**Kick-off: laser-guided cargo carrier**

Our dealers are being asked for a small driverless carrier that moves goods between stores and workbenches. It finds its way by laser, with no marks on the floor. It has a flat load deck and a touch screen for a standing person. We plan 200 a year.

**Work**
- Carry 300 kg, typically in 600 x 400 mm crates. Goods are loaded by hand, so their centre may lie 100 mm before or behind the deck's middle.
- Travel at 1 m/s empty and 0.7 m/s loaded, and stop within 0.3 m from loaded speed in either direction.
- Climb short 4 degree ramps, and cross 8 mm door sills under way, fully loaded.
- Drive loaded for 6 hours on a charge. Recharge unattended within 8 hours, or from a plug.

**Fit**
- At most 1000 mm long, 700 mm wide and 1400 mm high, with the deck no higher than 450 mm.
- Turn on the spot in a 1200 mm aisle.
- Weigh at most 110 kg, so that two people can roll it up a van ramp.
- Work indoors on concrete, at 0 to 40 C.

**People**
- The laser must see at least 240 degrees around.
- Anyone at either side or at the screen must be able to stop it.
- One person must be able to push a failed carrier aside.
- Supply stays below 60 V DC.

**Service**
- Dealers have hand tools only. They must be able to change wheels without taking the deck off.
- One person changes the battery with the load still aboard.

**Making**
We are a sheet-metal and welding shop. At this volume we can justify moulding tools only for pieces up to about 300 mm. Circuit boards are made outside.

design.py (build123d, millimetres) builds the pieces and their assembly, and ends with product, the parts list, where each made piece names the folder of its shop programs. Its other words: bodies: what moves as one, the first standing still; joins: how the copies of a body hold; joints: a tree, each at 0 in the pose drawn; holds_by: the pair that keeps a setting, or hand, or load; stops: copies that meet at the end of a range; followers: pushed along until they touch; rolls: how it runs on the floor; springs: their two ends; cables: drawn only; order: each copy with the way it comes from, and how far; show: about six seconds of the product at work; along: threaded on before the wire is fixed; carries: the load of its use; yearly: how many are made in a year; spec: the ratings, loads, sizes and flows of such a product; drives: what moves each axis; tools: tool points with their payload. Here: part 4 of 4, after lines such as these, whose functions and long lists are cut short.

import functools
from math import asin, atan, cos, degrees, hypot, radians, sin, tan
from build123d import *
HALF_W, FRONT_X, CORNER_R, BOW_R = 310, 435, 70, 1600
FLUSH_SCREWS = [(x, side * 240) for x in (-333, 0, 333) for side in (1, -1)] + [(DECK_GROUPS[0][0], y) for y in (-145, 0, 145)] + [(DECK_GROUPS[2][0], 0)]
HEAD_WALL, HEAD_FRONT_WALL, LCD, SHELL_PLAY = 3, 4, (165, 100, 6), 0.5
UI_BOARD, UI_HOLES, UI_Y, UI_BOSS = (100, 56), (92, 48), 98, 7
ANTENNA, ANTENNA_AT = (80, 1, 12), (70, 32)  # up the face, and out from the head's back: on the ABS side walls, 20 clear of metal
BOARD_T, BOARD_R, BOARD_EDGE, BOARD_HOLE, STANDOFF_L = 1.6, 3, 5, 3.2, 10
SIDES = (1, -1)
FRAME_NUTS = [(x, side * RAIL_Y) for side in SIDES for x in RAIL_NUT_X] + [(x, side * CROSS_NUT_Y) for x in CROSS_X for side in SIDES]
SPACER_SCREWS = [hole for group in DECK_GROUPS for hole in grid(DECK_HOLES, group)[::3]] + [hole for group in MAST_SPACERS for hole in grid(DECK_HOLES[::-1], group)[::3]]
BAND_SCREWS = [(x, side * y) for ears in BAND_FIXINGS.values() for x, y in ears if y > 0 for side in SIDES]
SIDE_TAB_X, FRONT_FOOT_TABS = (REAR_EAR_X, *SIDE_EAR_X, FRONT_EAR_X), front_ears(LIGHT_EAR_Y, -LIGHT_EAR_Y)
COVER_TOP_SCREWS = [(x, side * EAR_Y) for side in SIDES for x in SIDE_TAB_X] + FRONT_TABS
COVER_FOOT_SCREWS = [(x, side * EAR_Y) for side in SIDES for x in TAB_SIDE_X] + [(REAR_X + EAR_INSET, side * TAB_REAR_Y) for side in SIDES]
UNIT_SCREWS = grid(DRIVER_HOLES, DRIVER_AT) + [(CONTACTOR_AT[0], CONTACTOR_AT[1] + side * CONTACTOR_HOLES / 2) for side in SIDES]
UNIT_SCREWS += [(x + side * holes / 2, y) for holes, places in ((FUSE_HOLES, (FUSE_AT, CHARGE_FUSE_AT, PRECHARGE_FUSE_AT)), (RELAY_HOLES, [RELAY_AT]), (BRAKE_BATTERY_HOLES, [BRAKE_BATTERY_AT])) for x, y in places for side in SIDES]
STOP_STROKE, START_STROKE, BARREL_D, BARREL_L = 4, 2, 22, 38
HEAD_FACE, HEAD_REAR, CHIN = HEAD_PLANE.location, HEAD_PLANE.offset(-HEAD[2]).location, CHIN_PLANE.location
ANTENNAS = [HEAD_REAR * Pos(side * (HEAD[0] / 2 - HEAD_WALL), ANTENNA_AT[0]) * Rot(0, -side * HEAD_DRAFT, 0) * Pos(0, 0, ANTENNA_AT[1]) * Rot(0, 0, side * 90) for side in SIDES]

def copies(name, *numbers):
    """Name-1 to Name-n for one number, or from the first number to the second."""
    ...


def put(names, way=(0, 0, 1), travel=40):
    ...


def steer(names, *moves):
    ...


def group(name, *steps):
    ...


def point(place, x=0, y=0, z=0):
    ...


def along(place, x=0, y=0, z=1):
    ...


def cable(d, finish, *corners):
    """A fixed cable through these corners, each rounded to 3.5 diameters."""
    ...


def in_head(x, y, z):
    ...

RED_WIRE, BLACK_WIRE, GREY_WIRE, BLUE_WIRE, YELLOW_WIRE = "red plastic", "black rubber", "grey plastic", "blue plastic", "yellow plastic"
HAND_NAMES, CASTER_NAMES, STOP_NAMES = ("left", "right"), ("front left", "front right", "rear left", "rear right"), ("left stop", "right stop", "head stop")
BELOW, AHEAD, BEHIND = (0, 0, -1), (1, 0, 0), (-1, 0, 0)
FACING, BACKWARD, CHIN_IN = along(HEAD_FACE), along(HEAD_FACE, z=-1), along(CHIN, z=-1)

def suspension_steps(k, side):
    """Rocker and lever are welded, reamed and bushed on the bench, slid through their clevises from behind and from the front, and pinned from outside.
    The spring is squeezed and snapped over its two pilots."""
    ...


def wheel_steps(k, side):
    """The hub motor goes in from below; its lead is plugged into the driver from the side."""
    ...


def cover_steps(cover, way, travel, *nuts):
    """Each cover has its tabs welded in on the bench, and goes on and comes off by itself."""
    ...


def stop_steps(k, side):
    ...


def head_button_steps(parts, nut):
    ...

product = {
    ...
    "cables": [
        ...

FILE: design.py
        *[cable(1.2, BLACK_WIRE, point(antenna, side * 14, ANTENNA[1]), in_head(side * 47, ANTENNA_AT[0] + 14, ANTENNA_AT[1]), in_head(side * 47, ANTENNA_AT[0] + 14, HEAD_WALL + UI_BOSS + BOARD_T))
          for antenna, side in zip(ANTENNAS, SIDES)],  # antennas
    ],
    "order": [
        put("Base plate-1"), put(copies("Front clevis", 2) + copies("Pivot clevis", 2)), put(copies("Upright pad", 2)), put(copies("Upright", 2) + copies("Rear upright", 2)), put(copies("Spring seat", 2), BEHIND),
        put(copies("Top rail", 2)), put(copies("Cross member", 3)), put(copies("Rivet nut", len(FRAME_NUTS))), put(copies("Hanger nut", 2), (0, 1, 0)), put(copies("Hanger nut", 3, 4), (0, -1, 0)),
        *suspension_steps(1, 1), *suspension_steps(2, -1),
        put("Battery cradle-1", BEHIND, 420),
        *[step for k in (1, 2) for step in (group(f"strap {k}", put(f"Battery strap-{k}"), put(f"Cable clip-{2 * k - 1}", (0, 1, 0)), put(f"Cable clip-{2 * k}", (0, -1, 0))), put(f"@strap {k}", travel=280))],
        put(copies("Strap screw", 4), travel=280), put(["Servo driver-1", "Contactor-1", "Fuse holder-1", "Charge fuse-1", "Precharge fuse-1", "Brake relay-1", "Brake battery-1"], travel=280), put(copies("Unit screw", len(UNIT_SCREWS)), travel=280),
        put(copies("Pillar", 4), travel=280), put(copies("Pillar screw", 4), BELOW),
        group("tray", put("Electronics tray-1"), put(copies("Standoff", 8), BELOW), put(copies("Tray nut", 4), BELOW), put(["Computer-1", "Power board-1", "Control board-1"]),
              put(copies("Computer screw", 4), travel=60), put(copies("Board screw", 8))),
        put("@tray", travel=110), put(copies("Tray screw", 4), travel=110),
        group("sensors", put("Sensor mount-1"), put("Nose camera-1", AHEAD), put(copies("Nose camera screw", 2))),
        put("@sensors", AHEAD, 150), put(copies("Mount screw", 2), travel=280),
        group("nose", put("Lower nose-1"), put(copies("Nose boss", 4), BELOW, 110), put(copies("Boss insert", 4), BELOW), put("Nose window-1", AHEAD)),
        put("@nose", AHEAD, 400), put(copies("Nose screw", 4), BELOW),
        group("roof", put("Slot roof-1"), put(copies("Roof hanger", 4)), *cover_steps("Cover-1", (0, 0, 1), 120),
              put(copies("Cover foot screw", len(COVER_FOOT_SCREWS) + 1, len(COVER_FOOT_SCREWS + FRONT_FOOT_TABS)), BELOW)),
        put("@roof", AHEAD, 400),
        put(copies("Hanger screw", 2), (0, 1, 0)), put(copies("Hanger screw", 3, 4), (0, -1, 0)),
        *wheel_steps(1, 1), *wheel_steps(2, -1),
        *cover_steps("Left cover-1", (0, 1, 0), 200, put(copies("Hatch nut", 3), AHEAD)), *cover_steps("Right cover-1", (0, -1, 0), 200, put(copies("Hatch nut", 4, 6), AHEAD)),
        put(copies("Cover foot screw", len(COVER_FOOT_SCREWS)), BELOW), *stop_steps(1, 1), *stop_steps(2, -1),
        *[put([f"Caster {part}-{k}" for part in ("plate", "fork", "wheel")], BELOW, 70) for k in range(1, 5)], put(copies("Caster screw", 16), BELOW, 110),
        steer("Lidar-1", (0, 0, 8), (120, 0, 0)), put(copies("Lidar screw", 3), BELOW, 100), put("Lidar plug-1", BELOW, 100),
        group("visor", put("Lidar visor-1"), put(copies("Visor nut", 2), BELOW)), put("@visor", AHEAD, 60), put(copies("Visor screw", 2), travel=110),
        group("dock", put("Dock block-1"), put(copies("Dock insert", 2), AHEAD),
              *[step for k in (1, 2) for step in (group(f"contact {k}", put(f"Dock contact-{k}"), put(f"Contact stud-{k}", BEHIND)), put(f"@contact {k}", BEHIND))], put(copies("Contact nut", 2), AHEAD), put(copies("Contact nut", 3, 4), AHEAD)),
        group("switch", put("Stop cup-3"), put("Main switch-1", BEHIND, 70), put("Panel nut-5", AHEAD, 45)),
        group("hatch", put("Rear panel-1"), put("@dock", BEHIND), put(copies("Dock screw", 2), AHEAD), put("@switch", BEHIND, 80),
              put(["Charge socket-1", "Board fuse-1", "Dock receiver-1", *copies("Sonar", 2)], BEHIND, 50), put(copies("Panel nut", 6, 10), AHEAD, 50),
              put("Fan-1", AHEAD), put(copies("Fan screw", 4), BEHIND), put(copies("Fan nut", 4), AHEAD)),
        group("stop", put("Battery stop-1"), put("Thrust nut-1", AHEAD), put("Thrust screw-1", AHEAD), put("Thrust lock nut-1", BEHIND)),
        put("Battery-1", BEHIND, 420), put("@stop", BEHIND, 110), put(copies("Battery stop screw", 2)),
        put("@hatch", BEHIND, 60), put(copies("Hatch screw", 6), BEHIND),
        group("layer", put("Lower layer-1"), put("Riser-1", travel=50), put(copies("Deck spacer", 6), travel=50), put(copies("Spacer screw", len(SPACER_SCREWS)), BELOW),
              put("Mast socket-1", travel=70), put(copies("Socket screw", 2), travel=50),
              put(copies("Front light", 2) + copies("Rear light", 2), BELOW), put([*copies("Side trim", 2), "Front trim-1", "Rear trim-1"], BELOW),
              put(copies("Band screw", len(BAND_SCREWS)), BELOW), put(copies("LED strip", 4), BELOW)),
        put("@layer"), put(copies("Layer screw", len(FRAME_NUTS)), travel=60), put(copies("Cover top screw", len(COVER_TOP_SCREWS)), travel=70),
        group("top", put("Deck plate-1"), put("Deck-1"), put(copies("Flush screw", len(FLUSH_SCREWS))),
              put(copies("Deck washer", len(FLUSH_SCREWS)), BELOW), put(copies("Deck nut", len(FLUSH_SCREWS)), BELOW)),
        put("@top"), put(copies("Deck screw", 16)), put(copies("Foot sleeve", 4)), put("Mast plug-1", travel=50),
        group("mast", put("Mast foot-1"), put("Mast-1"), put("Head bracket-1", FACING, 60), put("Mast back-1", BEHIND, 50)),
        put("@mast"), put(copies("Mast screw", 4)), put(["Release switch-1", "Release button-1"], (0, 1, 0), 50), steer("Panel nut-11", (0, -40, 0), (0, 0, 52), (70, 0, 0)),
        group("head back", put("Head back-1"), put(copies("Back standoff", 4), BACKWARD), put("Head grommet-1", FACING), put(["Screen computer-1", "Speaker-1"], FACING), put(copies("Screen computer screw", 4), FACING)),
        put("@head back", FACING), put(copies("Bracket screw", 4), FACING),
        group("head", put("Head shell-1"), put(copies("Shell insert", 4), BACKWARD), *[steer(f"Antenna-{k}", along(antenna, 0, 5, 0), along(HEAD_FACE, z=-60)) for k, antenna in enumerate(ANTENNAS, 1)],
              put("Head camera-1", CHIN_IN, 90), put(copies("Head camera screw", 2), along(CHIN)),
              put("Chin window-1", along(CHIN)), put("Screen-1", FACING), *head_button_steps(["Stop body-3", "Stop button-3"], "Panel nut-3"), *head_button_steps(["Start body-1", "Start button-1"], "Panel nut-4")),
        put("@head", FACING, 90), put(copies("Head screw", 4), BACKWARD),
    ],
    "show": [
        {"move": {"start": START_STROKE}, "seconds": 0.3},
        {"move": {"start": 0}, "light": True, "seconds": 0.3},
        {"move": {"roll": 600}, "seconds": 2.4},
        {"move": {"roll": 480, **{f"{name} swivel": 180 for name in CASTER_NAMES}}, "seconds": 1},
        {"move": {"roll": -400}, "seconds": 2.2},
    ],
    "spec": {"size": [None, 2 * HALF_W, 1250], "grams": 80000, "volts": 38.4, "run_hours": 6},
}
